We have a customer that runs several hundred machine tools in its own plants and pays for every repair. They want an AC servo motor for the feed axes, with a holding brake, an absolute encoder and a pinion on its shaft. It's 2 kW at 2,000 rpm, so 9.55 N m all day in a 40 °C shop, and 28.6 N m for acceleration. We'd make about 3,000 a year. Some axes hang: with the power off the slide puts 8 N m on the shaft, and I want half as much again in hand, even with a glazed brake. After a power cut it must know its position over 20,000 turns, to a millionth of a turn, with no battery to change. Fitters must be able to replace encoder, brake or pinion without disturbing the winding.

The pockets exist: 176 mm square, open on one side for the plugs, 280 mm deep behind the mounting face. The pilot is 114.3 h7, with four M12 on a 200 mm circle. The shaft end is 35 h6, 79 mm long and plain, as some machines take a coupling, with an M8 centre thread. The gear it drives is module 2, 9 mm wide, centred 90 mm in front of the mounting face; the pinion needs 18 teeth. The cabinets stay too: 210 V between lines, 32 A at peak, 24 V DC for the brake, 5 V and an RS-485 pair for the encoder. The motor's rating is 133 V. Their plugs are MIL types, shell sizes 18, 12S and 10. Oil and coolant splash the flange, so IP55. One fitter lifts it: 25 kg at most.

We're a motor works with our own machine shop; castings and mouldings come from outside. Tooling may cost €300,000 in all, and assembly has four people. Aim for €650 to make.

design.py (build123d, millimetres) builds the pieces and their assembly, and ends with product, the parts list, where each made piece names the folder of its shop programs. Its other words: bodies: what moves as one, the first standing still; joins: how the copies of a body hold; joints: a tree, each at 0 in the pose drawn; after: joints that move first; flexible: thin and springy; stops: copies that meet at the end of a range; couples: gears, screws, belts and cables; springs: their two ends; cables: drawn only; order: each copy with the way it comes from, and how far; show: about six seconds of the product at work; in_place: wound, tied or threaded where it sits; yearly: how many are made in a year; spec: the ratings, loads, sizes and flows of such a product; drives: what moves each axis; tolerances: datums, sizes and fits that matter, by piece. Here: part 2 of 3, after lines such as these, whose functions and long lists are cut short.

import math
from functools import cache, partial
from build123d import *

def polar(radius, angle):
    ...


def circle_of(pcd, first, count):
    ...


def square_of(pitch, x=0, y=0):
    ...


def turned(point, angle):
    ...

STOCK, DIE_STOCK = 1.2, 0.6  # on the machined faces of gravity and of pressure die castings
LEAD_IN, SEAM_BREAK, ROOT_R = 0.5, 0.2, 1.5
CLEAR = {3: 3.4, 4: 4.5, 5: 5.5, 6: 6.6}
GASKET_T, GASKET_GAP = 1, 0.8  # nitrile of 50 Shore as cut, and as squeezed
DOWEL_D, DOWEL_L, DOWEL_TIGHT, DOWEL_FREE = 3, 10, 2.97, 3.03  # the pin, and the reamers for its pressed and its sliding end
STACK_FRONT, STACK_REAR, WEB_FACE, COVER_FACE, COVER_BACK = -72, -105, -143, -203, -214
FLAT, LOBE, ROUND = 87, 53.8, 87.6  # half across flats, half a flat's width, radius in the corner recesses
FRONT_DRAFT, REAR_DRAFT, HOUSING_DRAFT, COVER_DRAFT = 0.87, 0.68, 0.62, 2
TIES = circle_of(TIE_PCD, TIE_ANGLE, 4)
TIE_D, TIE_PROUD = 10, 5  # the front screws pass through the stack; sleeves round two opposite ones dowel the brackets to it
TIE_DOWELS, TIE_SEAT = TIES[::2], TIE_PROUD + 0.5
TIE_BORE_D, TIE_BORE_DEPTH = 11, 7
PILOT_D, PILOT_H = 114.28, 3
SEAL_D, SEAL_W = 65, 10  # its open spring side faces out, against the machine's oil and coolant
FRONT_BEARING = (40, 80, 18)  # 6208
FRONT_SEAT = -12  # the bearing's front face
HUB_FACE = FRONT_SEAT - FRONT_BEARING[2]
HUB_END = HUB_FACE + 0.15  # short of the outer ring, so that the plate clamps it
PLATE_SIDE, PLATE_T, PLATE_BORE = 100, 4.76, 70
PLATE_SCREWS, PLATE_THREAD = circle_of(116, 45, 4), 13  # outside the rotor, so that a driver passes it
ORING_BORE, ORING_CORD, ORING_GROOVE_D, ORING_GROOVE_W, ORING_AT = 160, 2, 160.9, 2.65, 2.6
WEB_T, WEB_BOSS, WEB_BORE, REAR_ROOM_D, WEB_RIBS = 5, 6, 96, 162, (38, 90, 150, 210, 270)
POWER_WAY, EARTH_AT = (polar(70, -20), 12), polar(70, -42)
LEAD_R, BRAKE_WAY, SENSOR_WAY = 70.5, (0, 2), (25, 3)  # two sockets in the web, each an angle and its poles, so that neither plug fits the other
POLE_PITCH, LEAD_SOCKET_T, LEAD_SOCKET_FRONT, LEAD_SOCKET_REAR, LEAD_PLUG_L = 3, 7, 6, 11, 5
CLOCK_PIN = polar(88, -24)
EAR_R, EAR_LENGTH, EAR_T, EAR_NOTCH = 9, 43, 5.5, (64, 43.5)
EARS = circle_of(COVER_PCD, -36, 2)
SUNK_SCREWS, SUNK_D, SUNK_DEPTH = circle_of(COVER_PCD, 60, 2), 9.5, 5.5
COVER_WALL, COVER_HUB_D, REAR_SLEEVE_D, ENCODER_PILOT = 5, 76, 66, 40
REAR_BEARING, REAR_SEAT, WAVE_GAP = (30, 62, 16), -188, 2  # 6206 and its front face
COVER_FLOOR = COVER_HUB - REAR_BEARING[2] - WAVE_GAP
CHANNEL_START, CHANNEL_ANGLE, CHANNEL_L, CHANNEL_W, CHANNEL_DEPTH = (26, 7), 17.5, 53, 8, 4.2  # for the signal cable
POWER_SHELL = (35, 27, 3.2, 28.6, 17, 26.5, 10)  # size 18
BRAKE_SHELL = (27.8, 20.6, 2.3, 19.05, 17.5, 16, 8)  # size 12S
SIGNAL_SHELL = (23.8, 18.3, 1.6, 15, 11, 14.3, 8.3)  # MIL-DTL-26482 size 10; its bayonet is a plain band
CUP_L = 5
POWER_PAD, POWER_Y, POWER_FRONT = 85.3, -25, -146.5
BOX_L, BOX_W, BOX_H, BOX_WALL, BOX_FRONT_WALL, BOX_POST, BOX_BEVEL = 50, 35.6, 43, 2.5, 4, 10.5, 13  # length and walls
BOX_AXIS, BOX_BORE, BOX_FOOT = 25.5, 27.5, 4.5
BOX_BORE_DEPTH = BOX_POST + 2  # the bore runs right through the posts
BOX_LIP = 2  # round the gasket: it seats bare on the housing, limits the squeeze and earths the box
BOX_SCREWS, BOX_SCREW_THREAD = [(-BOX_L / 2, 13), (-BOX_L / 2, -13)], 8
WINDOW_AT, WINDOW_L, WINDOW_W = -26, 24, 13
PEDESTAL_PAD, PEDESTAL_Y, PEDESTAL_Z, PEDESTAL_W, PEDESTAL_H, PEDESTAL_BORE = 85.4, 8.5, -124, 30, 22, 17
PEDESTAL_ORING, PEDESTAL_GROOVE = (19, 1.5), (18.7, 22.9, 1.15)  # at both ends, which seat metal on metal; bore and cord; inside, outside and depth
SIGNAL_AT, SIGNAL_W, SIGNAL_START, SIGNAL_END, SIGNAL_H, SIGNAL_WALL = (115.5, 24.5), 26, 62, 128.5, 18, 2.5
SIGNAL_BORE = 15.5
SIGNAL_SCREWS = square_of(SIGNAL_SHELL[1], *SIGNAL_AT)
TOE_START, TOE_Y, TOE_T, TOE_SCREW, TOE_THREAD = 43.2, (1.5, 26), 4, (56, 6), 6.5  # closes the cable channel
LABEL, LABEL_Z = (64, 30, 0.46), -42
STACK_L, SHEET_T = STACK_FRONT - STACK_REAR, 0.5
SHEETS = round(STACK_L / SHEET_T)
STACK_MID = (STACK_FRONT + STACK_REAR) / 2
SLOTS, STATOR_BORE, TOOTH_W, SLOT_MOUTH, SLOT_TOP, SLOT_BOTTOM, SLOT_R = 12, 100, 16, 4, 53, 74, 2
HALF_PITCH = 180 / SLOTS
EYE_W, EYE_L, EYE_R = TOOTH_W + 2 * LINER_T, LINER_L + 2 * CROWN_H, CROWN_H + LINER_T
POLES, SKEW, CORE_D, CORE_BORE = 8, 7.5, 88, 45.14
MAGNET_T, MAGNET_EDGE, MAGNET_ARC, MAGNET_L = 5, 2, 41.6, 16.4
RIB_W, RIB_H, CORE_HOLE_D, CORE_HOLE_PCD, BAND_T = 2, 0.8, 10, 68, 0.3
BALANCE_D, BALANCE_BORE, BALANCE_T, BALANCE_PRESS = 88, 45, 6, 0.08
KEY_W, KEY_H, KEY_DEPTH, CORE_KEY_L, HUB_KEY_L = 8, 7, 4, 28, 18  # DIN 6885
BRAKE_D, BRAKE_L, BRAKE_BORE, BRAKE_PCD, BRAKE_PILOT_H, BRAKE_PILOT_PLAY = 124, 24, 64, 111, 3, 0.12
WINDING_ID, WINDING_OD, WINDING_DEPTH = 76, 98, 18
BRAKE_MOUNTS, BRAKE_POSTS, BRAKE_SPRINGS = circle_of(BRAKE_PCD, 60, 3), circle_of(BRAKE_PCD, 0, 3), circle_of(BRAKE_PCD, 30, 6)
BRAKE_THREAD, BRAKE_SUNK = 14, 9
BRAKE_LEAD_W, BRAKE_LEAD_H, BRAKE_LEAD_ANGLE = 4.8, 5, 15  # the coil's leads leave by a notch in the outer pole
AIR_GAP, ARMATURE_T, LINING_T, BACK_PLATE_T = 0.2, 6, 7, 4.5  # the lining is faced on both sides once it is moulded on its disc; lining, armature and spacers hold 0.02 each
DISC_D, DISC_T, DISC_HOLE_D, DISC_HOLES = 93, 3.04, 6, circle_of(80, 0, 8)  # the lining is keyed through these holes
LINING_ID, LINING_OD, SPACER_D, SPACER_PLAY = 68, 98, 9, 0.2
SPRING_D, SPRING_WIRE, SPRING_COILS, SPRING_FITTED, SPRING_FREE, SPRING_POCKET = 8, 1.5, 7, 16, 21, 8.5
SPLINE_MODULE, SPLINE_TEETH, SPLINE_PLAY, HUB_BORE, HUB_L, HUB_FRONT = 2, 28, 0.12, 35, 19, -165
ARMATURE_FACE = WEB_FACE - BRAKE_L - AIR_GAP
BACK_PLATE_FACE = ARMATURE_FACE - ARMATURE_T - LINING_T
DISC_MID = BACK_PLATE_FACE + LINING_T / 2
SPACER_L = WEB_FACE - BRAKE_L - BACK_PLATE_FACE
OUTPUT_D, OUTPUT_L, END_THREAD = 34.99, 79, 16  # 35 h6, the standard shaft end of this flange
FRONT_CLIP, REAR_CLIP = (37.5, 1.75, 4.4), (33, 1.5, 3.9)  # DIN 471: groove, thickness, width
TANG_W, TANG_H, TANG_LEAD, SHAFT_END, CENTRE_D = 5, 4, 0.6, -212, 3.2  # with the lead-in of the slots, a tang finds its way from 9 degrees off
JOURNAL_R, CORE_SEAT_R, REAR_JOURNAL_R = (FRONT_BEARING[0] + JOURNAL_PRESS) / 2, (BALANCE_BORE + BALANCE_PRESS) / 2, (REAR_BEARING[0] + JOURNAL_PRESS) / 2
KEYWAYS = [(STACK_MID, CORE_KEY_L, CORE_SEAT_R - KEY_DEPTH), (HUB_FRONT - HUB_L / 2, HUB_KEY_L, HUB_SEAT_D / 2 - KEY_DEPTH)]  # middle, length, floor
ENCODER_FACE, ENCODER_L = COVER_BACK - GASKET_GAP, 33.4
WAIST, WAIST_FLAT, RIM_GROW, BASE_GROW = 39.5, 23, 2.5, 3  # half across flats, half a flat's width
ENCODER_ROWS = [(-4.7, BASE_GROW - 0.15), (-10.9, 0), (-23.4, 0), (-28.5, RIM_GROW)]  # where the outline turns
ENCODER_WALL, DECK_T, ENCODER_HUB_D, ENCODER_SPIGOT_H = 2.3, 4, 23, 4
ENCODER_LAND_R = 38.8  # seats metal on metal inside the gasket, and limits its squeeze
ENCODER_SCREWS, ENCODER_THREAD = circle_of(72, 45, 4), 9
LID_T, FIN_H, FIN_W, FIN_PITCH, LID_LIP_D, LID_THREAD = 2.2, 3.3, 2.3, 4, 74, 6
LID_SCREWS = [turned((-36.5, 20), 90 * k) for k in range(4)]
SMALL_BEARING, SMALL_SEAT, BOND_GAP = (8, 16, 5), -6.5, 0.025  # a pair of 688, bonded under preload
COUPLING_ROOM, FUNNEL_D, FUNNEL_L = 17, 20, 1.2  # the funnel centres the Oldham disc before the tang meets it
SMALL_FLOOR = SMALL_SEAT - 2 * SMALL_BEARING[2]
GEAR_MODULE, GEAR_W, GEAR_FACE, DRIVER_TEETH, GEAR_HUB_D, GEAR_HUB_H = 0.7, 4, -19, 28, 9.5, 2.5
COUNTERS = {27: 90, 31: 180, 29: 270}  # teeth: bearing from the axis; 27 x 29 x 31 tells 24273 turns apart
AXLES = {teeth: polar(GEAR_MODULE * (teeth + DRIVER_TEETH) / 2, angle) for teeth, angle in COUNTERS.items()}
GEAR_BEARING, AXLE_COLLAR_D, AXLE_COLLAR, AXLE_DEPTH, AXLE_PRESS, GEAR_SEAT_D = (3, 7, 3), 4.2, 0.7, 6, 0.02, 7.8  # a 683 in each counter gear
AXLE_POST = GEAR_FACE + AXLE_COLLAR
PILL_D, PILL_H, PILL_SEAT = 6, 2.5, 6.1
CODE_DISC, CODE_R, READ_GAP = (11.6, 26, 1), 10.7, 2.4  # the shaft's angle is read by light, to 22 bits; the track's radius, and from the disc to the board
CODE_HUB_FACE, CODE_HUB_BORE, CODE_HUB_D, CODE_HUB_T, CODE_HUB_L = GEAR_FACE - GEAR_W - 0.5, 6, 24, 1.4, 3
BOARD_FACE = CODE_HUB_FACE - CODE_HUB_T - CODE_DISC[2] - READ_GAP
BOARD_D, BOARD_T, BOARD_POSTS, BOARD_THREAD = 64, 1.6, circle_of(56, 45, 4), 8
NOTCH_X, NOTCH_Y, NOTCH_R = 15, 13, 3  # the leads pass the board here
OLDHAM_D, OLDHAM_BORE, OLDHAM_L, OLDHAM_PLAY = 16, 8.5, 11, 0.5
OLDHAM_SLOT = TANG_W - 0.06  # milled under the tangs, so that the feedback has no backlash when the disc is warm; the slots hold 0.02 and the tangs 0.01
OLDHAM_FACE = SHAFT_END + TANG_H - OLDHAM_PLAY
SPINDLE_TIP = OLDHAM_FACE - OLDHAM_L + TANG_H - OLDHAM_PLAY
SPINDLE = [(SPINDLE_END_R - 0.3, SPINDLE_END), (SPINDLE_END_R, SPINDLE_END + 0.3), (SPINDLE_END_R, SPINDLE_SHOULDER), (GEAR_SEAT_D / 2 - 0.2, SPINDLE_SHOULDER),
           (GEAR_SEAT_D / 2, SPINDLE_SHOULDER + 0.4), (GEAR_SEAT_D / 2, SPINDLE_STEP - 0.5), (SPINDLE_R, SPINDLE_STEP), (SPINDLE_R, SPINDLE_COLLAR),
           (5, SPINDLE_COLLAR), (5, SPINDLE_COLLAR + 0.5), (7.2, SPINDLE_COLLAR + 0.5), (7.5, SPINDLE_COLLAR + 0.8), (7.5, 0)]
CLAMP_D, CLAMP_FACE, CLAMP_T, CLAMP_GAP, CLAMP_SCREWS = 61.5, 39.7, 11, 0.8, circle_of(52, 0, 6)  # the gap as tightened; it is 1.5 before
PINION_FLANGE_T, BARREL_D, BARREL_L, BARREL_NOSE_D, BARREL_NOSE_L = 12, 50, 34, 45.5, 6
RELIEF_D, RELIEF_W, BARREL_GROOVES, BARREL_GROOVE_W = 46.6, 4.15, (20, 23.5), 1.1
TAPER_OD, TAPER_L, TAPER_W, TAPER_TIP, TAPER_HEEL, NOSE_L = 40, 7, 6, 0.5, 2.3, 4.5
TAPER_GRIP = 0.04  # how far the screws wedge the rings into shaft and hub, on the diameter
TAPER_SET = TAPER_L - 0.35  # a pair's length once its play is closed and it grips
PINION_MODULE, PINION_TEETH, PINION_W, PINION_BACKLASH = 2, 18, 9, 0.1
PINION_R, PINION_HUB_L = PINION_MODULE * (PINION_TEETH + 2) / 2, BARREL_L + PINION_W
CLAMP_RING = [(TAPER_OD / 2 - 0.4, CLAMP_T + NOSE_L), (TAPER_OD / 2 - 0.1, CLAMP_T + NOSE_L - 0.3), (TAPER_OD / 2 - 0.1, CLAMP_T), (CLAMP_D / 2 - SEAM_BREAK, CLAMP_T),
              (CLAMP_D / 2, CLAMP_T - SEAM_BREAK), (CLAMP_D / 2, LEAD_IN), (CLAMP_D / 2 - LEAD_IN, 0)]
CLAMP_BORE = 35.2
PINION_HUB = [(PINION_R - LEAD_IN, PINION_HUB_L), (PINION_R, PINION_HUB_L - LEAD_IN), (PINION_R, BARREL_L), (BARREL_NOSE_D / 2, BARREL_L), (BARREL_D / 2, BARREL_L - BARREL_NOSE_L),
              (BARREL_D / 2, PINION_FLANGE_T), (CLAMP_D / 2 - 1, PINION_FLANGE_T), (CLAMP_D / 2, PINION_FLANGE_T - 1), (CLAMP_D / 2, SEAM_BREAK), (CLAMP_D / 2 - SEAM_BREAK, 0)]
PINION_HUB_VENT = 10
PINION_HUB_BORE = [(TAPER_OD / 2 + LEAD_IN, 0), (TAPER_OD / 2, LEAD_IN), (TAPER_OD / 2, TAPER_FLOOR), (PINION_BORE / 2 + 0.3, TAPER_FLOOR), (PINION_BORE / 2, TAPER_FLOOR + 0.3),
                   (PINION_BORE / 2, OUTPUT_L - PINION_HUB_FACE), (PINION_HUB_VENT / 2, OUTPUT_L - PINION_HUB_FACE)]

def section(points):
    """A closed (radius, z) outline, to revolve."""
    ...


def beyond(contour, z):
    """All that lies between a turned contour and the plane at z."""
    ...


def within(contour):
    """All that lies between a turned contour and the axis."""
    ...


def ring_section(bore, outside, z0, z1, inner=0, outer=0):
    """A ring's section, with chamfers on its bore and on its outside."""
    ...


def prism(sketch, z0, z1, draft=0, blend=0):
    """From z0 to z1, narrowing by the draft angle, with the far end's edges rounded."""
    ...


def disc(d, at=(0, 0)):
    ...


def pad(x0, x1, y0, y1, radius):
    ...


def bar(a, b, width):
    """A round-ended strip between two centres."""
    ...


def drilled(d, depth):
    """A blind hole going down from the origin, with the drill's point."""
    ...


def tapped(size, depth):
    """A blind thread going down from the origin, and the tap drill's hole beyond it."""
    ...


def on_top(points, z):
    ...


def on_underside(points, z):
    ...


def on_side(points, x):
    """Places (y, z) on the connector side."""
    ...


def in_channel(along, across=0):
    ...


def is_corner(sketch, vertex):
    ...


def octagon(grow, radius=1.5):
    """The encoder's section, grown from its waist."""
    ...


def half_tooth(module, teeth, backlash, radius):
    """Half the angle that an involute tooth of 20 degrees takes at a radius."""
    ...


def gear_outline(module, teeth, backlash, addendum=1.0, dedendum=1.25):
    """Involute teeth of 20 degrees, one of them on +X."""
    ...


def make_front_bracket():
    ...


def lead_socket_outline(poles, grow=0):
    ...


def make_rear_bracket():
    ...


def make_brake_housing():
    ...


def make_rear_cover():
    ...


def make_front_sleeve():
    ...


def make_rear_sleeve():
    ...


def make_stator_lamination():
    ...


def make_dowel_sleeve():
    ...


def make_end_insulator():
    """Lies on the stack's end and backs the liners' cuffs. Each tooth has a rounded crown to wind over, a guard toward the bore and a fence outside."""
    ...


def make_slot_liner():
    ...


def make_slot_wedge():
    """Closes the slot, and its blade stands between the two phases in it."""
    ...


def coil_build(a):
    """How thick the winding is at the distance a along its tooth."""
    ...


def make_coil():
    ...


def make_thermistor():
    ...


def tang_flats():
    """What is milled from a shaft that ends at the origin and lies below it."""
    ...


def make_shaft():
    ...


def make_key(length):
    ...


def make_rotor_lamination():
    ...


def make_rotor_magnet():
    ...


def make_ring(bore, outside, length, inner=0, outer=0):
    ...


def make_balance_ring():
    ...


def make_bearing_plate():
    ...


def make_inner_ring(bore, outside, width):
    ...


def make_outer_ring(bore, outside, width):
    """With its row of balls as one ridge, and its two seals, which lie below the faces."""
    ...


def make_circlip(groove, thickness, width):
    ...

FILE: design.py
def make_lip_seal():
    r, rim = JOURNAL_R - 0.2, SEAL_D / 2 + 0.1
    with BuildPart() as seal:
        revolve(section([(rim - 0.6, 0), (rim, 1), (rim, SEAL_W - 0.4), (rim - 0.4, SEAL_W), (rim - 3, SEAL_W), (rim - 3.5, SEAL_W - 0.8), (r + 2, SEAL_W - 0.8), (r + 0.3, SEAL_W - 1.8),
                         (r + 1.4, SEAL_W - 3.5), (r, 3.4), (r, 2.6), (r + 1.2, 1.5), (r + 3.6, 1.5), (r + 3.6, SEAL_W - 3), (rim - 2.5, SEAL_W - 3), (rim - 2.5, 0)]))
    return seal.part


def make_wave_spring():
    """Four waves, drawn as fitted; it stands 4.3 high when free."""
    strip, wall, waves, steps = 0.6, 4.5, 4, 8
    middle = REAR_BEARING[1] / 2 - 0.3 - wall / 2
    with BuildPart() as wave:
        for k in range(steps + 1):
            with BuildSketch(Plane.XZ.rotated((0, 0, 360 / waves * k / steps))):
                with Locations((middle, WAVE_GAP / 2 + (WAVE_GAP - strip) / 2 * math.cos(2 * math.pi * k / steps))):
                    Rectangle(wall, strip)
        loft()
    with BuildPart() as spring:
        with PolarLocations(0, waves):
            add(wave.part)
    return spring.part


def make_oring(bore, cord):
    with BuildPart() as ring:
        Torus((bore + cord) / 2, cord / 2)
    return ring.part


# ======== Brake

BRAKE_PILOT_R = (WEB_BORE - BRAKE_PILOT_PLAY) / 2
BRAKE_BODY = [(BRAKE_PILOT_R - LEAD_IN, BRAKE_PILOT_H), (BRAKE_PILOT_R, BRAKE_PILOT_H - LEAD_IN), (BRAKE_PILOT_R, 0), (BRAKE_D / 2 - LEAD_IN, 0), (BRAKE_D / 2, -LEAD_IN),
              (BRAKE_D / 2, -BRAKE_L + LEAD_IN), (BRAKE_D / 2 - LEAD_IN, -BRAKE_L)]
SPRING_DEPTH = SPRING_FITTED - AIR_GAP


def make_brake_body():
    with BuildPart() as body:
        revolve(section([*BRAKE_BODY, (BRAKE_BORE / 2, -BRAKE_L), (BRAKE_BORE / 2, BRAKE_PILOT_H)]))
        revolve(ring_section(WINDING_ID, WINDING_OD, -BRAKE_L, -BRAKE_L + WINDING_DEPTH), mode=Mode.SUBTRACT)
        with Locations(*on_underside(BRAKE_SPRINGS, -BRAKE_L)):
            Hole(SPRING_POCKET / 2, SPRING_DEPTH)
        with Locations(*on_underside(BRAKE_MOUNTS, -BRAKE_L)):  # screwed on from behind, so that the brake comes off with the bracket in place
            CounterBoreHole(CLEAR[5] / 2, SUNK_D / 2, BRAKE_SUNK, BRAKE_L)
        with Locations(*on_underside(BRAKE_POSTS, -BRAKE_L)):
            add(tapped(5, BRAKE_THREAD), mode=Mode.SUBTRACT)
        with Locations(Rot(0, 0, BRAKE_LEAD_ANGLE) * Pos(WINDING_OD / 2 - 2, 0, -BRAKE_L)):
            Box(BRAKE_D / 2, BRAKE_LEAD_W, BRAKE_LEAD_H, align=(Align.MIN, Align.CENTER, Align.MIN), mode=Mode.SUBTRACT)
    return body.part


def make_armature():
    with BuildPart() as armature:
        with BuildSketch() as sketch:
            Circle(BRAKE_D / 2)
            for points, width in ((BRAKE_POSTS, SPACER_D + SPACER_PLAY), (BRAKE_MOUNTS, SUNK_D)):
                for x, y in points:
                    add(bar((x, y), (1.3 * x, 1.3 * y), width), mode=Mode.SUBTRACT)
            fillet([v for v in sketch.vertices() if is_corner(sketch.sketch, v)], 1)
            Circle(BRAKE_BORE / 2, mode=Mode.SUBTRACT)
        extrude(amount=ARMATURE_T)
    return armature.part


def make_back_plate():
    with BuildPart() as plate:
        with BuildSketch():
            Circle(BRAKE_D / 2 + 2)
            Circle(BRAKE_BORE / 2, mode=Mode.SUBTRACT)
            with Locations(*BRAKE_POSTS):
                Circle(CLEAR[5] / 2, mode=Mode.SUBTRACT)
            with Locations(*BRAKE_MOUNTS):
                Circle(SUNK_D / 2, mode=Mode.SUBTRACT)
        extrude(amount=BACK_PLATE_T)
    return plate.part


def disc_spline():
    return gear_outline(SPLINE_MODULE, SPLINE_TEETH, 0, 1.15, 0.9)


def make_brake_disc():
    with BuildPart() as plate:
        with BuildSketch():
            Circle(DISC_D / 2)
            add(disc_spline(), mode=Mode.SUBTRACT)
            with Locations(*DISC_HOLES):
                Circle(DISC_HOLE_D / 2, mode=Mode.SUBTRACT)
        extrude(amount=DISC_T / 2, both=True)
    return plate.part


def lining_on_disc(thickness):
    """Both faces in one piece, round the disc's rim and through its holes."""
    with BuildPart() as lining:
        for way in (1, -1):
            add(prism(disc(LINING_OD), 0, way * thickness / 2, 2))
            add(prism(disc(LINING_ID + thickness * math.tan(math.radians(2))), way * thickness / 2, 0, 2), mode=Mode.SUBTRACT)
        add(make_brake_disc(), mode=Mode.SUBTRACT)
    return lining.part


def make_brake_lining():
    return lining_on_disc(LINING_T)


HUB_KEYWAY = KEYWAYS[1][2] + KEY_H + 0.3


def make_brake_hub():
    with BuildPart() as hub:
        extrude(gear_outline(SPLINE_MODULE, SPLINE_TEETH, SPLINE_PLAY), amount=HUB_L)
        revolve(ring_section(HUB_BORE, SPLINE_MODULE * (SPLINE_TEETH + 2) + 0.2, 0, HUB_L, LEAD_IN, 1.1), mode=Mode.INTERSECT)
        Box(HUB_KEYWAY, KEY_W, HUB_L, align=(Align.MIN, Align.CENTER, Align.MIN), mode=Mode.SUBTRACT)
    return hub.part


def make_brake_spacer():
    return make_ring(CLEAR[5], SPACER_D, SPACER_L, outer=0.3)


def make_brake_spring():
    return make_ring(SPRING_D - 2 * SPRING_WIRE, SPRING_D, SPRING_FITTED)


# ======== Encoder

@cache
def encoder_room():
    """The inside of the encoder housing, round the bosses of its lid screws."""
    half, flat = WAIST - ENCODER_WALL, WAIST_FLAT - ENCODER_WALL * math.tan(math.radians(22.5))
    boss, y = -LID_SCREWS[0][0] - 3.5, LID_SCREWS[0][1]
    side = [(-boss, half + flat - boss), (-boss, y - 2.5), (-half, y - 2.5 - half + boss), (-half, -flat)]
    with BuildSketch() as sketch:
        Polygon(*[turned(point, 90 * k) for k in range(4) for point in side], align=None)
        fillet(sketch.vertices(), 3)
    return sketch.sketch


def deck_way():
    return bar(in_channel(0), in_channel(5), CHANNEL_W)


ENCODER_PILOT_R = (ENCODER_PILOT - 0.05) / 2
ENCODER_BASE_CUT = [(51, 0), (ENCODER_LAND_R, 0), (ENCODER_LAND_R, GASKET_GAP), (ENCODER_PILOT_R, GASKET_GAP), (ENCODER_PILOT_R, ENCODER_SPIGOT_H - LEAD_IN), (ENCODER_PILOT_R - LEAD_IN, ENCODER_SPIGOT_H), (15, ENCODER_SPIGOT_H)]
ENCODER_SEAT_R = (SMALL_BEARING[1] + BOND_GAP) / 2
ENCODER_SEAT_CUT = [(FUNNEL_D / 2, 0), (COUPLING_ROOM / 2, -FUNNEL_L), (COUPLING_ROOM / 2, SMALL_SEAT + LEAD_IN), (ENCODER_SEAT_R, SMALL_SEAT), (ENCODER_SEAT_R, SMALL_FLOOR), (6.2, SMALL_FLOOR)]


@cache
def cast_encoder_housing():
    land = GASKET_GAP + DIE_STOCK
    with BuildPart() as casting:
        for z, grow in [(DIE_STOCK, BASE_GROW), *ENCODER_ROWS, (-ENCODER_L, RIM_GROW - 0.15)]:
            with BuildSketch(Plane.XY.offset(z)):
                add(octagon(grow))
        loft(ruled=True)
        add(prism(encoder_room(), -ENCODER_L, -DECK_T, 1.2, 1), mode=Mode.SUBTRACT)
        add(prism(disc(ENCODER_HUB_D + 3), -DECK_T, SMALL_FLOOR - 1.5, 6))
        for point in AXLES.values():
            add(prism(disc(7, point), -DECK_T, AXLE_POST - DIE_STOCK, 2))
        for point in BOARD_POSTS:
            add(prism(disc(7.8, point), -DECK_T, BOARD_FACE - DIE_STOCK, 1.5))
        add(prism(disc(2 * ENCODER_LAND_R + 1), DIE_STOCK, land, 5))
        add(prism(disc(ENCODER_PILOT + 1.6), land, ENCODER_SPIGOT_H + DIE_STOCK, 3))
        seat = SMALL_BEARING[1] / 2 - DIE_STOCK
        revolve(within([(17, ENCODER_SPIGOT_H + DIE_STOCK), (16.7, 0), (FUNNEL_D / 2 - DIE_STOCK, 0), (COUPLING_ROOM / 2 - DIE_STOCK, -FUNNEL_L), (seat, SMALL_SEAT),
                        (seat - 0.5, SMALL_FLOOR + DIE_STOCK), (6.6, SMALL_FLOOR + DIE_STOCK), (6.4, SMALL_FLOOR - 1.5)]), mode=Mode.SUBTRACT)
        add(prism(deck_way(), land, -DECK_T, 3), mode=Mode.SUBTRACT)
        for point in LID_SCREWS:  # the bosses are cored from both ends
            add(prism(disc(4.2, point), DIE_STOCK, -12, 2.7), mode=Mode.SUBTRACT)
            add(prism(disc(2.5, point), -ENCODER_L, -ENCODER_L + 7, 1.5), mode=Mode.SUBTRACT)
    return casting.part


def make_encoder_housing():
    with BuildPart() as housing:
        add(cast_encoder_housing())
        revolve(beyond(ENCODER_BASE_CUT, 8), mode=Mode.SUBTRACT)
        revolve(within(ENCODER_SEAT_CUT), mode=Mode.SUBTRACT)
        with Locations(*ENCODER_SCREWS):
            Hole(CLEAR[4] / 2, DECK_T + 1)
        with Locations(*on_underside(AXLES.values(), AXLE_POST - 1), *on_underside(BOARD_POSTS, BOARD_FACE - 1)):  # the posts are faced in one set-up
            Hole(4, 1)
        with Locations(*on_underside(AXLES.values(), AXLE_POST)):
            add(drilled(DOWEL_TIGHT, AXLE_DEPTH + 1), mode=Mode.SUBTRACT)
        with Locations(*on_underside(BOARD_POSTS, BOARD_FACE)):
            add(tapped(3, BOARD_THREAD), mode=Mode.SUBTRACT)
        with Locations(*on_underside(LID_SCREWS, -ENCODER_L)):
            add(tapped(3, LID_THREAD), mode=Mode.SUBTRACT)
    return housing.part


def fin_outline(y):
    """A fin runs to the lid's edge, or stops short of a screw."""
    reach = min(WAIST, WAIST + WAIST_FLAT + 0.5 - abs(y)) + 0.5
    stops = [x - math.copysign(6, x) for x, screw_y in LID_SCREWS if abs(y - screw_y) < 6]
    return bar((max([-reach, *[x for x in stops if x < 0]]), y), (min([reach, *[x for x in stops if x > 0]]), y), FIN_W)


def make_encoder_lid():
    with BuildPart() as lid:
        add(prism(octagon(RIM_GROW - 0.15), 0, -LID_T, 3))
        for k in range(-10, 11):
            add(prism(fin_outline(FIN_PITCH * k), -LID_T, -LID_T - FIN_H, 9))
        revolve(section([(LID_LIP_D / 2, 0), (LID_LIP_D / 2 - 0.1, 1.5), (LID_LIP_D / 2 - 0.5, 2), (LID_LIP_D / 2 - 1.8, 2), (LID_LIP_D / 2 - 2, 0)]))
        for point in LID_SCREWS:
            add(prism(disc(CLEAR[3] + 0.3, point), -LID_T, 0, 4), mode=Mode.SUBTRACT)
    return lid.part


def make_lid_gasket():
    with BuildPart() as gasket:
        with BuildSketch():
            add(octagon(RIM_GROW - 0.3))
            Circle(LID_LIP_D / 2 + 0.2, mode=Mode.SUBTRACT)
            with Locations(*LID_SCREWS):
                Circle(CLEAR[3] / 2, mode=Mode.SUBTRACT)
        extrude(amount=GASKET_T)
    return gasket.part


def make_base_gasket():
    """Round the encoder's land and under the signal box. Silicone fills the channel round the cables where it crosses; it is not drawn"""
    with BuildPart() as gasket:
        with BuildSketch():
            add(octagon(BASE_GROW - 0.3))
            add(pad(35, SIGNAL_START + 8, *TOE_Y, 2))
            add(signal_outline())
            Circle(ENCODER_LAND_R + 0.3, mode=Mode.SUBTRACT)
            add(pad(SIGNAL_START + 3.5, SIGNAL_AT[0] - 14, SIGNAL_AT[1] - 9.5, SIGNAL_AT[1] + 9.5, 3), mode=Mode.SUBTRACT)
            with Locations(SIGNAL_AT):
                Circle(SIGNAL_BORE / 2, mode=Mode.SUBTRACT)
            with Locations(*SIGNAL_SCREWS, TOE_SCREW):
                Circle(CLEAR[3] / 2, mode=Mode.SUBTRACT)
        extrude(amount=GASKET_T)
    return gasket.part


def make_encoder_shaft():
    with BuildPart() as shaft:
        revolve(within(SPINDLE))
        add(tang_flats(), mode=Mode.SUBTRACT)
    return shaft.part


CODE_PILOT_R = CODE_DISC[0] / 2 - 0.05  # the disc is centred on its track as it is bonded
CODE_HUB = [(CODE_PILOT_R - 0.3, -CODE_HUB_L), (CODE_PILOT_R, -CODE_HUB_L + 0.3), (CODE_PILOT_R, -CODE_HUB_T), (CODE_HUB_D / 2, -CODE_HUB_T), (CODE_HUB_D / 2, 0)]

def make_code_hub():
    with BuildPart() as hub:
        revolve(section([*CODE_HUB, (CODE_HUB_BORE / 2 + 0.3, 0), (CODE_HUB_BORE / 2, -0.3), (CODE_HUB_BORE / 2, -CODE_HUB_L)]))
    return hub.part


AXLE_R, AXLE_SHANK_R, AXLE_END = (GEAR_BEARING[0] - BOND_GAP) / 2, (DOWEL_TIGHT + AXLE_PRESS) / 2, -AXLE_COLLAR - GEAR_BEARING[2]
AXLE_JOURNAL = [(AXLE_R - 0.3, AXLE_END), (AXLE_R, AXLE_END + 0.3), (AXLE_R, -AXLE_COLLAR), (AXLE_COLLAR_D / 2, -AXLE_COLLAR)]
AXLE_SHANK = [(AXLE_SHANK_R - 0.3, AXLE_DEPTH), (AXLE_SHANK_R, AXLE_DEPTH - 0.6), (AXLE_SHANK_R, 0), (AXLE_COLLAR_D / 2, 0)]


def make_gear_pin():  # its collar stops on the post, and bears the inner ring
    with BuildPart() as pin:
        revolve(within(AXLE_JOURNAL + AXLE_SHANK[::-1]))
    return pin.part


def oldham_slot(width, depth):
    """Along X, going down from the origin, with a lead-in that is laid out from the finished width."""
    mouth = OLDHAM_SLOT / 2 + TANG_LEAD
    side = [(mouth, 0), (width / 2, width / 2 - mouth), (width / 2, -depth)]
    with BuildPart() as slot:
        with BuildSketch(Plane.YZ):
            Polygon(*side, *[(-y, z) for y, z in side[::-1]], align=None)
        extrude(amount=OLDHAM_D, both=True)
    return slot.part


def slotted_disc(width, depth):
    with BuildPart() as coupling:
        add(prism(disc(OLDHAM_D), 0, -OLDHAM_L, 1))
        add(prism(disc(OLDHAM_BORE), -OLDHAM_L, 0, 1), mode=Mode.SUBTRACT)
        with Locations(Pos(0, 0, 0), Pos(0, 0, -OLDHAM_L) * Rot(180, 0, 90)):
            add(oldham_slot(width, depth), mode=Mode.SUBTRACT)
    return coupling.part


def make_oldham_disc():
    return slotted_disc(OLDHAM_SLOT, TANG_H)


GEAR_BACKLASH, GEAR_WEB = 0.1, 1.8


def gear_recess(teeth, hub, z, way):
    """Leaves a web between hub and rim."""
    rim, floor = GEAR_MODULE * teeth / 2 - 2.3, z + way * (GEAR_W - GEAR_WEB)
    return section([(hub, z), (rim, z), (rim - 0.2, floor), (hub + 0.2, floor)])


def make_driver_gear():
    with BuildPart() as gear:
        extrude(gear_outline(GEAR_MODULE, DRIVER_TEETH, GEAR_BACKLASH), amount=-GEAR_W)
        add(prism(disc(10.8), 0, SMALL_FLOOR - GEAR_FACE, 2))
        revolve(gear_recess(DRIVER_TEETH, 5.6, -GEAR_W, 1), mode=Mode.SUBTRACT)
        Hole((GEAR_SEAT_D - 0.08) / 2)
    return gear.part


def make_counter_gear(teeth):
    with BuildPart() as gear:
        extrude(gear_outline(GEAR_MODULE, teeth, GEAR_BACKLASH), amount=-GEAR_W)
        add(prism(disc(GEAR_HUB_D), -GEAR_W, -GEAR_W - GEAR_HUB_H, 1.5))
        revolve(gear_recess(teeth, GEAR_BEARING[1] / 2 + 1.8, 0, -1), mode=Mode.SUBTRACT)
        Hole(GEAR_BEARING[1] / 2 - 0.75)
        Hole(GEAR_BEARING[1] / 2 + BOND_GAP, GEAR_BEARING[2])
        with Locations((0, 0, -GEAR_W - GEAR_HUB_H)):
            Hole(PILL_SEAT / 2, PILL_H)
    return gear.part


@cache
def board_outline():
    with BuildSketch() as sketch:
        Circle(BOARD_D / 2)
        add(pad(NOTCH_X, BOARD_D, -NOTCH_Y, NOTCH_Y, NOTCH_R), mode=Mode.SUBTRACT)
        fillet([v for v in sketch.vertices() if is_corner(sketch.sketch, v)], 1.5)
    return sketch.sketch


BOARD_HOLE = 3.2


def make_encoder_board():
    with BuildPart() as board:
        with BuildSketch():
            add(board_outline())
            with Locations(*BOARD_POSTS):
                Circle(BOARD_HOLE / 2, mode=Mode.SUBTRACT)
        extrude(amount=BOARD_T)
    return board.part


# ======== Connector boxes

def box_outline(inset, front):
    """The power box in plan; inside, it goes round a recess on each side for a screw, and posts in the front corners keep the receptacle's threads blind."""
    with BuildSketch() as sketch:
        add(pad(-BOX_L + inset, front, -BOX_W / 2 + inset, BOX_W / 2 - inset, 2))
        if inset:
            for x, y in BOX_SCREWS:
                add(bar((x, y), (x, 2 * y), 8 + 2 * inset), mode=Mode.SUBTRACT)
                add(pad(-BOX_POST, BOX_POST, *sorted((0.8 * y, 2 * y)), 1.5), mode=Mode.SUBTRACT)
            fillet([v for v in sketch.vertices() if is_corner(sketch.sketch, v)], 2)
    return sketch.sketch


def box_bevel(inset):
    with BuildPart() as wedge:
        with BuildSketch(Plane.XZ):
            drop = BOX_BEVEL + inset * math.sqrt(2)
            Polygon((-BOX_L - 1, BOX_H - drop - 1), (-BOX_L + drop + 1, BOX_H + 1), (-BOX_L - 1, BOX_H + 1), align=None)
        extrude(amount=BOX_W, both=True)
    return wedge.part


def box_seal_outline(grow):
    """The gasket's edge, inside the lip and the lands under the two screws."""
    with BuildSketch() as sketch:
        add(pad(-BOX_L - grow, -BOX_LIP + grow, -BOX_W / 2 - grow, BOX_W / 2 + grow, 2))
        for x, y in BOX_SCREWS:
            add(bar((x, y), (x, 2 * y), 7.5 - 2 * grow), mode=Mode.SUBTRACT)
        fillet([v for v in sketch.vertices() if is_corner(sketch.sketch, v)], 1)
    return sketch.sketch


BOX_FACE_SCREWS, BOX_THREAD, BOX_SOLE = square_of(POWER_SHELL[1], 0, BOX_AXIS), 6.5, -GASKET_GAP - DIE_STOCK


@cache
def box_room():
    with BuildPart() as room:
        add(prism(box_outline(BOX_WALL - 0.3, -BOX_FRONT_WALL), 0, BOX_H - BOX_WALL, 1.3))
        add(box_bevel(BOX_WALL), mode=Mode.SUBTRACT)
    return room.part


def box_bore():
    return on_side([(0, BOX_AXIS)], 0)[0] * prism(disc(BOX_BORE + 0.6), 0, -BOX_BORE_DEPTH, 1.7)


@cache
def cast_power_box():
    with BuildPart() as box:
        add(prism(box_outline(0, 5), 0, BOX_H, 0.7, 1.2))
        add(prism(pad(-BOX_L - BOX_LIP, 5, -BOX_W / 2 - BOX_LIP, BOX_W / 2 + BOX_LIP, 4), BOX_SOLE, BOX_FOOT, 2))
        add(prism(box_seal_outline(0.1), BOX_SOLE, 0, 5), mode=Mode.SUBTRACT)
        with Locations((5, 0, 0)):
            Box(10, 2 * BOX_W, 3 * BOX_H, mode=Mode.SUBTRACT)
        add(box_bevel(0), mode=Mode.SUBTRACT)
        for x, y in BOX_SCREWS:
            add(prism(bar((x, y), (x, 2 * y), 9.2), BOX_H, BOX_FOOT, 1), mode=Mode.SUBTRACT)
        add(box_room(), mode=Mode.SUBTRACT)
        add(box_bore(), mode=Mode.SUBTRACT)
    return box.part


def make_power_box():
    with BuildPart() as box:
        add(cast_power_box())
        split(bisect_by=Plane.XY.offset(-GASKET_GAP))
        with Locations(*BOX_SCREWS):
            Hole(CLEAR[4] / 2, BOX_FOOT + 1)
        with Locations(*on_side(BOX_FACE_SCREWS, 0)):
            add(tapped(3, BOX_THREAD), mode=Mode.SUBTRACT)
    return box.part


def make_box_gasket():
    with BuildPart() as gasket:
        with BuildSketch():
            add(box_seal_outline(-0.2))
            with Locations((WINDOW_AT, 0)):
                SlotOverall(WINDOW_L, WINDOW_W, mode=Mode.SUBTRACT)
        extrude(amount=GASKET_T)
    return gasket.part


def make_brake_pedestal():
    with BuildPart() as pedestal:
        with BuildSketch():
            RectangleRounded(PEDESTAL_W, PEDESTAL_W, 2.5)
            Circle(PEDESTAL_BORE / 2, mode=Mode.SUBTRACT)
            with Locations(*square_of(BRAKE_SHELL[1])):
                Circle(CLEAR[3] / 2, mode=Mode.SUBTRACT)
        extrude(amount=PEDESTAL_H)
        inside, outside, depth = PEDESTAL_GROOVE
        for z in (0, PEDESTAL_H - depth):
            revolve(ring_section(inside, outside, z, z + depth), mode=Mode.SUBTRACT)
    return pedestal.part


def signal_outline(grow=0):
    return pad(SIGNAL_START, SIGNAL_END + grow, SIGNAL_AT[1] - SIGNAL_W / 2 - grow, SIGNAL_AT[1] + SIGNAL_W / 2 + grow, 3)


SIGNAL_THREAD = 7


@cache
def cast_signal_box():
    with BuildSketch() as room:
        wide, narrow, boss = SIGNAL_W / 2 - SIGNAL_WALL, SIGNAL_SHELL[1] / 2 - 3.2, SIGNAL_SCREWS[1][0] - 3
        side = [(SIGNAL_START + SIGNAL_WALL, wide), (boss - wide + narrow, wide), (boss, narrow), (SIGNAL_END - SIGNAL_WALL, narrow)]
        Polygon(*[(x, SIGNAL_AT[1] - y) for x, y in side], *[(x, SIGNAL_AT[1] + y) for x, y in side[::-1]], align=None)
        fillet(room.vertices(), 3)
    with BuildPart() as box:
        add(prism(signal_outline(), 0, -SIGNAL_H, 1.2, 1.5))
        add(prism(pad(TOE_START, SIGNAL_START + 8, *TOE_Y, 2), 0, -TOE_T, 3))
        add(prism(room.sketch, 0, -SIGNAL_H + SIGNAL_WALL, 2.4, 1), mode=Mode.SUBTRACT)
    return box.part


def make_signal_box():
    with BuildPart() as box:
        add(cast_signal_box())
        with Locations(*SIGNAL_SCREWS):
            add(tapped(3, SIGNAL_THREAD), mode=Mode.SUBTRACT)
        with Locations(TOE_SCREW):
            Hole(CLEAR[3] / 2)
    return box.part


def make_rating_plate():
    with BuildPart() as plate:
        with BuildSketch():
            RectangleRounded(LABEL[0], LABEL[1], 2)
        extrude(amount=LABEL[2])
    return plate.part


POWER_PINS, BRAKE_PINS, SIGNAL_PINS = square_of(6.5), circle_of(4.8, 90, 2), circle_of(6.4, 0, 6)


def make_receptacle(shell, pins, pin_d):
    side, pitch, thick, thread, length, back, back_l = shell
    with BuildPart() as receptacle:
        with BuildSketch():
            RectangleRounded(side, side, 2.5)
            with Locations(*square_of(pitch)):
                Circle(3.2 / 2, mode=Mode.SUBTRACT)
        extrude(amount=thick)
        revolve(within([(back / 2 - 0.5, -back_l), (back / 2, -back_l + 0.5), (back / 2, thick), (thread / 2 - 0.7, thick), (thread / 2 - 0.7, thick + 4), (thread / 2, thick + 4.7),
                        (thread / 2, thick + length - 0.7), (thread / 2 - 0.7, thick + length)]))
        with Locations((0, 0, thick + length)):
            Hole(thread / 2 - 2, length - 2)
        with Locations((0, thread / 2 - 2, thick + 2)):  # polarising key
            Box(1.5, 2, length - 4, align=(Align.CENTER, Align.CENTER, Align.MIN))
        with Locations(*on_top(pins, -back_l - CUP_L)):
            Cylinder(pin_d / 2, CUP_L + back_l + thick + length - 4, align=(Align.CENTER, Align.CENTER, Align.MIN))
    return receptacle.part


def make_shell_gasket(shell):
    with BuildPart() as gasket:
        with BuildSketch():
            RectangleRounded(shell[0], shell[0], 2.5)
            Circle(shell[5] / 2 + 0.2, mode=Mode.SUBTRACT)
            with Locations(*square_of(shell[1])):
                Circle(CLEAR[3] / 2, mode=Mode.SUBTRACT)
        extrude(amount=GASKET_T)
    return gasket.part


def make_grommet():
    bore, groove, rim, lip = 4.5, POWER_WAY[1] / 2, 7.5, 1.5
    half = [(bore, -lip), (rim - 1, -lip), (rim, -0.5), (rim, 0), (groove, 0)]
    with BuildPart() as grommet:
        revolve(section(half + [(r, WEB_T - z) for r, z in half[::-1]]))
    return grommet.part


LATCH_W, LATCH_CATCH, LEAD_SOCKET_DEPTH = 3, 0.6, 8


def make_lead_socket(poles):  # snaps into the web from the stator's side; its contacts are left out
    half, side, mouth = (poles + 1) * POLE_PITCH / 2, LEAD_SOCKET_T / 2, -LEAD_SOCKET_REAR
    with BuildPart() as socket:
        add(prism(lead_socket_outline(poles), mouth, LEAD_SOCKET_FRONT))
        add(prism(lead_socket_outline(poles, 0.8), 0, 1))
        add(prism(lead_socket_outline(poles, -1), mouth, mouth + LEAD_SOCKET_DEPTH), mode=Mode.SUBTRACT)
        with BuildSketch(Plane.YZ):  # barbs
            for way in (1, -1):
                Polygon((way * half, -WEB_T), (way * (half + 0.8), -WEB_T), (way * half, -WEB_T - 3), align=None)
        extrude(amount=LATCH_W / 2, both=True)
        extrude(section([(side, mouth + 2), (side + LATCH_CATCH, mouth + 2), (side, mouth)]), amount=LATCH_W / 2, both=True)
        with Locations((1 - side, 0, mouth)):  # key
            Box(1.6, 1, LEAD_SOCKET_DEPTH, align=(Align.CENTER, Align.CENTER, Align.MIN))
    return socket.part


def make_lead_plug(poles):
    side, arm = LEAD_SOCKET_T / 2, LEAD_SOCKET_T / 2 + LATCH_CATCH + 0.1
    with BuildPart() as plug:
        add(prism(lead_socket_outline(poles, -1.05), 0, LEAD_SOCKET_DEPTH - 0.3, 0, 0.4))
        with Locations((1 - side, 0, 0)):
            Box(1.8, 1.2, LEAD_SOCKET_DEPTH, align=(Align.CENTER, Align.CENTER, Align.MIN), mode=Mode.SUBTRACT)
        add(prism(lead_socket_outline(poles), 0, -LEAD_PLUG_L))
        latch = [(side, -LEAD_PLUG_L), (arm + 0.9, -LEAD_PLUG_L), (arm + 0.9, 4), (arm, 4), (side + 0.05, 2), (arm, 2), (arm, 1 - LEAD_PLUG_L), (side, 1 - LEAD_PLUG_L)]
        extrude(section(latch), amount=LATCH_W / 2, both=True)
    return plug.part


LUG_T, LUG_REACH, WASHER_T, TOOTH_WASHER_T = 0.8, 13, 0.5, 0.4


def make_earth_lug():
    with BuildPart() as lug:
        with BuildSketch():
            Circle(4)
            add(pad(0, LUG_REACH, -2, 2, 0.5))
            Circle(4.3 / 2, mode=Mode.SUBTRACT)
        extrude(amount=LUG_T)
        with Locations((LUG_REACH - 3, 0, 2.2)):
            Cylinder(2.1, 6, rotation=(0, 90, 0))
    return lug.part


# ======== Pinion and its clamp

def make_clamp_ring():
    with BuildPart() as ring:
        revolve(section([*CLAMP_RING, (CLAMP_BORE / 2 + LEAD_IN, 0), (CLAMP_BORE / 2, LEAD_IN), (CLAMP_BORE / 2, CLAMP_T + NOSE_L)]))
        with Locations(*CLAMP_SCREWS):
            Hole(CLEAR[5] / 2)
    return ring.part


@cache
def pinion_gap():
    """The edges of one gap between teeth, on +X. The barrel leaves a hob no room to run out, so the root is an end mill's full round"""
    pitch = PINION_MODULE * PINION_TEETH / 2
    base, tip, root = pitch * math.cos(math.radians(20)), PINION_R + LEAD_IN, pitch - 1.25 * PINION_MODULE
    on_flank = lambda r: polar(r, 180 / PINION_TEETH - half_tooth(PINION_MODULE, PINION_TEETH, PINION_BACKLASH, r))
    flank = ThreePointArc(on_flank(tip), on_flank(pitch + 0.4), on_flank(base), mode=Mode.PRIVATE)
    foot, down = flank @ 1, flank % 1
    slope = (1 + down.Y) / down.X
    start = foot + down * (root - foot.X - slope * foot.Y) / (down.X + slope * down.Y)
    side = [flank.edge(), Edge.make_line(foot, start)]
    return [*side, Edge.make_three_point_arc(start, (root, 0), (start.X, -start.Y)), *[edge.mirror(Plane.XZ) for edge in side[::-1]]]


def make_pinion_hub():
    gap = pinion_gap()
    with BuildPart() as hub:
        revolve(section([*PINION_HUB, *PINION_HUB_BORE, (PINION_HUB_VENT / 2, PINION_HUB_L)]))
        with BuildSketch(Plane.XY.offset(BARREL_L)):
            with PolarLocations(0, PINION_TEETH):
                add(Face(Wire([*gap, Edge.make_line(gap[-1] @ 0, gap[0] @ 0)])))
        extrude(amount=PINION_W, mode=Mode.SUBTRACT)
        revolve(ring_section(RELIEF_D, CLAMP_D, PINION_FLANGE_T, PINION_FLANGE_T + RELIEF_W), mode=Mode.SUBTRACT)
        for z in BARREL_GROOVES:
            revolve(ring_section(BARREL_D - 0.6, CLAMP_D, z, z + BARREL_GROOVE_W), mode=Mode.SUBTRACT)
        with Locations(*CLAMP_SCREWS):
            Hole(5 / 2, PINION_FLANGE_T + 1)
    return hub.part


def make_taper_ring(outer):
    slope, r, rim = (TAPER_HEEL - TAPER_TIP) / TAPER_W, (OUTPUT_D - TAPER_GRIP) / 2, (TAPER_OD + TAPER_GRIP) / 2
    cone = lambda z: (r + TAPER_HEEL - slope * z, z)
    with BuildPart() as ring:
        if outer:
            revolve(section([cone(TAPER_SET - TAPER_W), cone(TAPER_SET), (rim, TAPER_SET), (rim, TAPER_SET - TAPER_W)]))
        else:
            revolve(section([(r, 0), cone(0), cone(TAPER_W), (r, TAPER_W)]))
    return ring.part


# ======== Standard parts

HEADS = {"ISO4762": {3: (5.5, 3, 2.5), 4: (7, 4, 3), 5: (8.5, 5, 4), 6: (10, 6, 5)}, "ISO7045": {3: (5.6, 2.4, 0), 4: (8, 3.1, 0), 5: (9.5, 3.7, 0)}}


def make_screw(standard, size, length):
    across, high, key = HEADS[standard][size]
    r, tip = across / 2, size / 10
    crown = [(r, 0.9 * high), (0.9 * r, high)] if key else [(r, 0.45 * high), (0.85 * r, 0.78 * high), (0.55 * r, high)]
    with BuildPart() as screw:
        revolve(within([(size / 2 - tip, -length), (size / 2, -length + tip), (size / 2, 0), (r, 0), *crown]))
        with BuildSketch(Plane.XY.offset(high)):
            if key:
                RegularPolygon(key / 2, 6, major_radius=False)
            else:
                Rectangle(size, size / 4)
                Rectangle(size / 4, size)
        extrude(amount=-0.55 * high, mode=Mode.SUBTRACT)
    return screw.part


def make_round(d, length):
    with BuildPart() as pin:
        Cylinder(d / 2, length, align=(Align.CENTER, Align.CENTER, Align.MIN))
        chamfer(pin.edges().filter_by(GeomType.CIRCLE), 0.25)
    return pin.part


# ======== Assembly: the motor lies on its side, the shaft toward +x and the connectors toward +y

MOTOR = Location(Plane(origin=(0, 0, FLAT), x_dir=(0, 1, 0), z_dir=(1, 0, 0)))
FLIP = Rot(180, 0, 0)


def at(z, point=(0, 0), turn=0):
    return MOTOR * Pos(*point, z) * Rot(0, 0, turn)


def at_side(x, y, z):
    """On the connector side: the piece's Z points outward and its X toward the output."""
    return MOTOR * Location(Plane(origin=(x, y, z), x_dir=(0, 0, 1), z_dir=(1, 0, 0)))


SQUEEZE = (GASKET_T - GASKET_GAP) / 2
POWER_BASE, POWER_FACE = POWER_PAD + GASKET_GAP, POWER_FRONT + GASKET_GAP + POWER_SHELL[2]
POWER_AT, PEDESTAL_TOP = (POWER_BASE + BOX_AXIS, POWER_Y), PEDESTAL_PAD + PEDESTAL_H
LID_FACE = ENCODER_FACE - ENCODER_L - GASKET_GAP
TEETH_AT = [HALF_PITCH + 2 * HALF_PITCH * k for k in range(SLOTS)]
SENSOR_TEETH, SENSOR_R = TEETH_AT[1:4], 69  # one coil of each phase
WEB_INSIDE = WEB_FACE + WEB_T
PILL_FACE = ENCODER_FACE + GEAR_FACE - GEAR_W - GEAR_HUB_H
BOARD_BACK = ENCODER_FACE + BOARD_FACE - BOARD_T
LUG_TURN = 48


def coil_end(a):
    """The station of a coil's rear end at the distance a along its tooth."""
    return STACK_MID - EYE_L / 2 - coil_build(a)


if __name__ == "__main__":
    stator_sheet, rotor_sheet, dowel_sleeve, magnet = make_stator_lamination(), make_rotor_lamination(), make_dowel_sleeve(), make_rotor_magnet()
    liner, wedge, coil, balance_ring, oring = make_slot_liner(), make_slot_wedge(), make_coil(), make_balance_ring(), make_oring(ORING_BORE, ORING_CORD)
    insulator, thermistor, spacer, spring = make_end_insulator(), make_thermistor(), make_brake_spacer(), make_brake_spring()
    dowel, pill, gear_pin, tooth_washer = make_round(DOWEL_D, DOWEL_L), make_round(PILL_D, PILL_H), make_gear_pin(), make_ring(3.2, 6, TOOTH_WASHER_T)
    small_inner, small_outer, pedestal_oring = make_inner_ring(*SMALL_BEARING), make_outer_ring(*SMALL_BEARING), make_oring(*PEDESTAL_ORING)
    gear_inner, gear_outer = make_inner_ring(*GEAR_BEARING), make_outer_ring(*GEAR_BEARING)
    inner_taper, outer_taper = make_taper_ring(False), make_taper_ring(True)
    cap, pan = (cache(partial(make_screw, standard)) for standard in HEADS)
    half = SHEETS // 2
    assembly = Compound(children=[
        at(0) * make_front_bracket(),  # Front bracket-1
        at(STACK_REAR) * make_rear_bracket(),  # Rear bracket-1
        at(WEB_FACE) * make_brake_housing(),  # Brake housing-1
        at(COVER_FACE) * make_rear_cover(),  # Rear cover-1
        at(HUB_END) * make_front_sleeve(),  # Front sleeve-1
        at(COVER_FACE + COVER_FLOOR) * make_rear_sleeve(),  # Rear sleeve-1
        at_side(FLAT + (LABEL_Z - STOCK) * math.tan(math.radians(FRONT_DRAFT)), 0, LABEL_Z) * Rot(0, -FRONT_DRAFT, 0) * Rot(0, 0, 90) * make_rating_plate(),  # Rating plate-1
        *[at(-TIE_BORE_DEPTH, p) * cap(6, 120) for p in TIES],  # Front screw
        *[at(COVER_FACE + TIE_BORE_DEPTH, p) * FLIP * cap(6, 65) for p in TIES],  # Rear screw
        *[at(COVER_FACE - EAR_T, p) * FLIP * pan(5, 16) for p in EARS],  # Ear screw
        *[at(COVER_BACK + SUNK_DEPTH, p) * FLIP * cap(5, 16) for p in SUNK_SCREWS],  # Cover screw
        *[at(z - DOWEL_L / 2, CLOCK_PIN) * dowel for z in (WEB_FACE, COVER_FACE)],  # Dowel
        *[at(z) * oring for z in (WEB_FACE - ORING_AT, COVER_FACE + ORING_AT)],  # O-ring
        *[at(STACK_FRONT - SHEET_T * (k + 1)) * stator_sheet for k in range(SHEETS)],  # Stator lamination
        *[at(STACK_REAR - TIE_PROUD, p) * dowel_sleeve for p in TIE_DOWELS],  # Dowel sleeve
        at(STACK_FRONT) * insulator,  # End insulator-1
        at(STACK_REAR) * FLIP * insulator,  # End insulator-2
        *[at(STACK_MID, turn=a - HALF_PITCH) * liner for a in TEETH_AT],  # Slot liner
        *[at(STACK_MID, turn=a - HALF_PITCH) * Pos(SLOT_TOP, 0, 0) * Rot(0, 90, 0) * wedge for a in TEETH_AT],  # Slot wedge
        *[at(STACK_MID, turn=a) * coil for a in TEETH_AT],  # Coil
        *[at(coil_end(SENSOR_R), polar(SENSOR_R, a), a) * Rot(0, HALF_PITCH, 0) * thermistor for a in SENSOR_TEETH],  # Thermistor
        at(0) * make_shaft(),  # Shaft-1
        at(KEYWAYS[0][0], (KEYWAYS[0][2], 0)) * make_key(KEYWAYS[0][1]),  # Core key-1
        at(KEYWAYS[1][0], (KEYWAYS[1][2], 0)) * make_key(KEYWAYS[1][1]),  # Hub key-1
        *[at(z) * balance_ring for z in (STACK_FRONT, STACK_REAR - BALANCE_T)],  # Balance ring
        *[at(STACK_FRONT - SHEET_T * (k + 1)) * rotor_sheet for k in range(half)],  # Rotor lamination
        *[at(STACK_FRONT - SHEET_T * k) * FLIP * rotor_sheet for k in range(half, SHEETS)],  # Rotor lamination
        *[at(STACK_MID + row * STACK_L / 4, turn=row * SKEW / 2 + 360 * k / POLES) * magnet for row in (1, -1) for k in range(POLES)],  # Rotor magnet
        at(STACK_REAR) * make_ring(CORE_D + 2 * MAGNET_T, CORE_D + 2 * (MAGNET_T + BAND_T), STACK_L),  # Magnet band-1
        at(HUB_FACE) * make_inner_ring(*FRONT_BEARING),  # Front bearing inner-1
        at(HUB_FACE) * make_outer_ring(*FRONT_BEARING),  # Front bearing outer-1
        at(FRONT_SEAT) * make_circlip(*FRONT_CLIP),  # Front circlip-1
        at(HUB_FACE - PLATE_T) * make_bearing_plate(),  # Bearing plate-1
        *[at(HUB_FACE - PLATE_T, p) * FLIP * cap(5, 16) for p in PLATE_SCREWS],  # Plate screw
        at(PILOT_H) * FLIP * make_lip_seal(),  # Lip seal-1
        at(REAR_SEAT - REAR_BEARING[2]) * make_inner_ring(*REAR_BEARING),  # Rear bearing inner-1
        at(REAR_SEAT - REAR_BEARING[2]) * make_outer_ring(*REAR_BEARING),  # Rear bearing outer-1
        at(COVER_FACE + COVER_FLOOR) * make_wave_spring(),  # Wave spring-1
        at(WEB_FACE) * make_brake_body(),  # Brake body-1
        at(WEB_FACE - BRAKE_L + 1) * make_ring(WINDING_ID + 0.3, WINDING_OD - 0.3, WINDING_DEPTH - 1, 0.5, 0.5),  # Brake coil-1
        *[at(ARMATURE_FACE, p) * spring for p in BRAKE_SPRINGS],  # Brake spring
        at(ARMATURE_FACE - ARMATURE_T) * make_armature(),  # Armature-1
        at(DISC_MID) * make_brake_disc(),  # Brake disc-1
        at(DISC_MID) * make_brake_lining(),  # Brake lining-1
        *[at(BACK_PLATE_FACE, p) * spacer for p in BRAKE_POSTS],  # Brake spacer
        at(BACK_PLATE_FACE - BACK_PLATE_T) * make_back_plate(),  # Back plate-1
        *[at(BACK_PLATE_FACE - BACK_PLATE_T, p) * FLIP * cap(5, 30) for p in BRAKE_POSTS],  # Back plate screw
        *[at(WEB_FACE - BRAKE_L + BRAKE_SUNK, p) * FLIP * cap(5, 25) for p in BRAKE_MOUNTS],  # Brake screw
        at(HUB_FRONT - HUB_L) * make_brake_hub(),  # Brake hub-1
        at(HUB_FRONT - HUB_L - REAR_CLIP[1], turn=180) * make_circlip(*REAR_CLIP),  # Hub circlip-1
        at(WEB_FACE, EARTH_AT, LUG_TURN) * FLIP * make_earth_lug(),  # Earth lug-1
        at(WEB_FACE - LUG_T - WASHER_T, EARTH_AT) * make_ring(4.3, 9, WASHER_T),  # Earth washer-1
        at(WEB_FACE - LUG_T - WASHER_T, EARTH_AT) * FLIP * pan(4, 8),  # Earth screw-1
        at(WEB_FACE, POWER_WAY[0]) * make_grommet(),  # Grommet-1
        at(WEB_INSIDE, turn=BRAKE_WAY[0]) * Pos(LEAD_R, 0) * make_lead_socket(BRAKE_WAY[1]),  # Brake socket-1
        at(WEB_INSIDE - LEAD_SOCKET_REAR, turn=BRAKE_WAY[0]) * Pos(LEAD_R, 0) * make_lead_plug(BRAKE_WAY[1]),  # Brake plug-1
        at(WEB_INSIDE, turn=SENSOR_WAY[0]) * Pos(LEAD_R, 0) * make_lead_socket(SENSOR_WAY[1]),  # Thermistor socket-1
        at(WEB_INSIDE - LEAD_SOCKET_REAR, turn=SENSOR_WAY[0]) * Pos(LEAD_R, 0) * make_lead_plug(SENSOR_WAY[1]),  # Thermistor plug-1
        at(OLDHAM_FACE, turn=90) * make_oldham_disc(),  # Oldham disc-1
        at(ENCODER_FACE - SQUEEZE) * make_base_gasket(),  # Base gasket-1
        at(ENCODER_FACE) * make_encoder_housing(),  # Encoder housing-1
        *[at(ENCODER_FACE - DECK_T, p) * FLIP * cap(4, 12) for p in ENCODER_SCREWS],  # Encoder screw
        *[at(ENCODER_FACE + SMALL_FLOOR + k * SMALL_BEARING[2]) * small_inner for k in range(2)],  # Encoder bearing inner

        *[at(ENCODER_FACE + SMALL_FLOOR + k * SMALL_BEARING[2]) * small_outer for k in range(2)],  # Encoder bearing outer
        at(SPINDLE_TIP, turn=90) * make_encoder_shaft(),  # Encoder shaft-1
        at(ENCODER_FACE + GEAR_FACE) * make_driver_gear(),  # Driver gear-1
        *[at(ENCODER_FACE + AXLE_POST, p) * gear_pin for p in AXLES.values()],  # Gear pin
        *[at(ENCODER_FACE + GEAR_FACE - GEAR_BEARING[2], p) * gear_inner for p in AXLES.values()],  # Gear bearing inner
        *[at(ENCODER_FACE + GEAR_FACE - GEAR_BEARING[2], p) * gear_outer for p in AXLES.values()],  # Gear bearing outer
        at(ENCODER_FACE + GEAR_FACE, AXLES[27], COUNTERS[27] + 180 + 180 / 27) * make_counter_gear(27),  # Gear 27-1
        at(ENCODER_FACE + GEAR_FACE, AXLES[31], COUNTERS[31] + 180 + 180 / 31) * make_counter_gear(31),  # Gear 31-1
        at(ENCODER_FACE + GEAR_FACE, AXLES[29], COUNTERS[29] + 180 + 180 / 29) * make_counter_gear(29),  # Gear 29-1
        *[at(PILL_FACE, p) * pill for p in AXLES.values()],  # Sensor magnet
        at(ENCODER_FACE + CODE_HUB_FACE) * make_code_hub(),  # Code hub-1
        at(ENCODER_FACE + BOARD_FACE + READ_GAP) * make_ring(*CODE_DISC),  # Code disc-1
        at(BOARD_BACK) * make_encoder_board(),  # Encoder board-1
        *[at(BOARD_BACK, p) * FLIP * pan(3, 8) for p in BOARD_POSTS],  # Board screw
        at(LID_FACE - SQUEEZE) * make_lid_gasket(),  # Lid gasket-1
        at(LID_FACE) * make_encoder_lid(),  # Encoder lid-1
        *[at(LID_FACE - LID_T, p) * FLIP * cap(3, 8) for p in LID_SCREWS],  # Lid screw
        at(ENCODER_FACE) * make_signal_box(),  # Signal box-1
        at(ENCODER_FACE - TOE_T, TOE_SCREW) * FLIP * pan(3, 10),  # Toe screw-1
        at(COVER_FACE - SQUEEZE, SIGNAL_AT) * make_shell_gasket(SIGNAL_SHELL),  # Signal gasket-1
        at(COVER_FACE + GASKET_GAP, SIGNAL_AT, -90) * make_receptacle(SIGNAL_SHELL, SIGNAL_PINS, 1),  # Signal receptacle-1
        *[at(COVER_FACE + GASKET_GAP + SIGNAL_SHELL[2], p) * pan(3, 20) for p in SIGNAL_SCREWS],  # Signal screw
        at_side(POWER_PAD - SQUEEZE, POWER_Y, POWER_FRONT) * make_box_gasket(),  # Box gasket-1
        at_side(POWER_BASE, POWER_Y, POWER_FRONT) * make_power_box(),  # Power box-1
        *[at_side(POWER_BASE + BOX_FOOT, POWER_Y, POWER_FRONT) * Pos(p) * cap(4, 12) for p in BOX_SCREWS],  # Box screw
        at(POWER_FRONT - SQUEEZE, POWER_AT) * make_shell_gasket(POWER_SHELL),  # Power gasket-1
        at(POWER_FRONT + GASKET_GAP, POWER_AT, -90) * make_receptacle(POWER_SHELL, POWER_PINS, 2.4),  # Power receptacle-1
        *[at(POWER_FACE, p) * tooth_washer for p in square_of(POWER_SHELL[1], *POWER_AT)],  # Tooth washer
        *[at(POWER_FACE + TOOTH_WASHER_T, p) * pan(3, 10) for p in square_of(POWER_SHELL[1], *POWER_AT)],  # Power screw
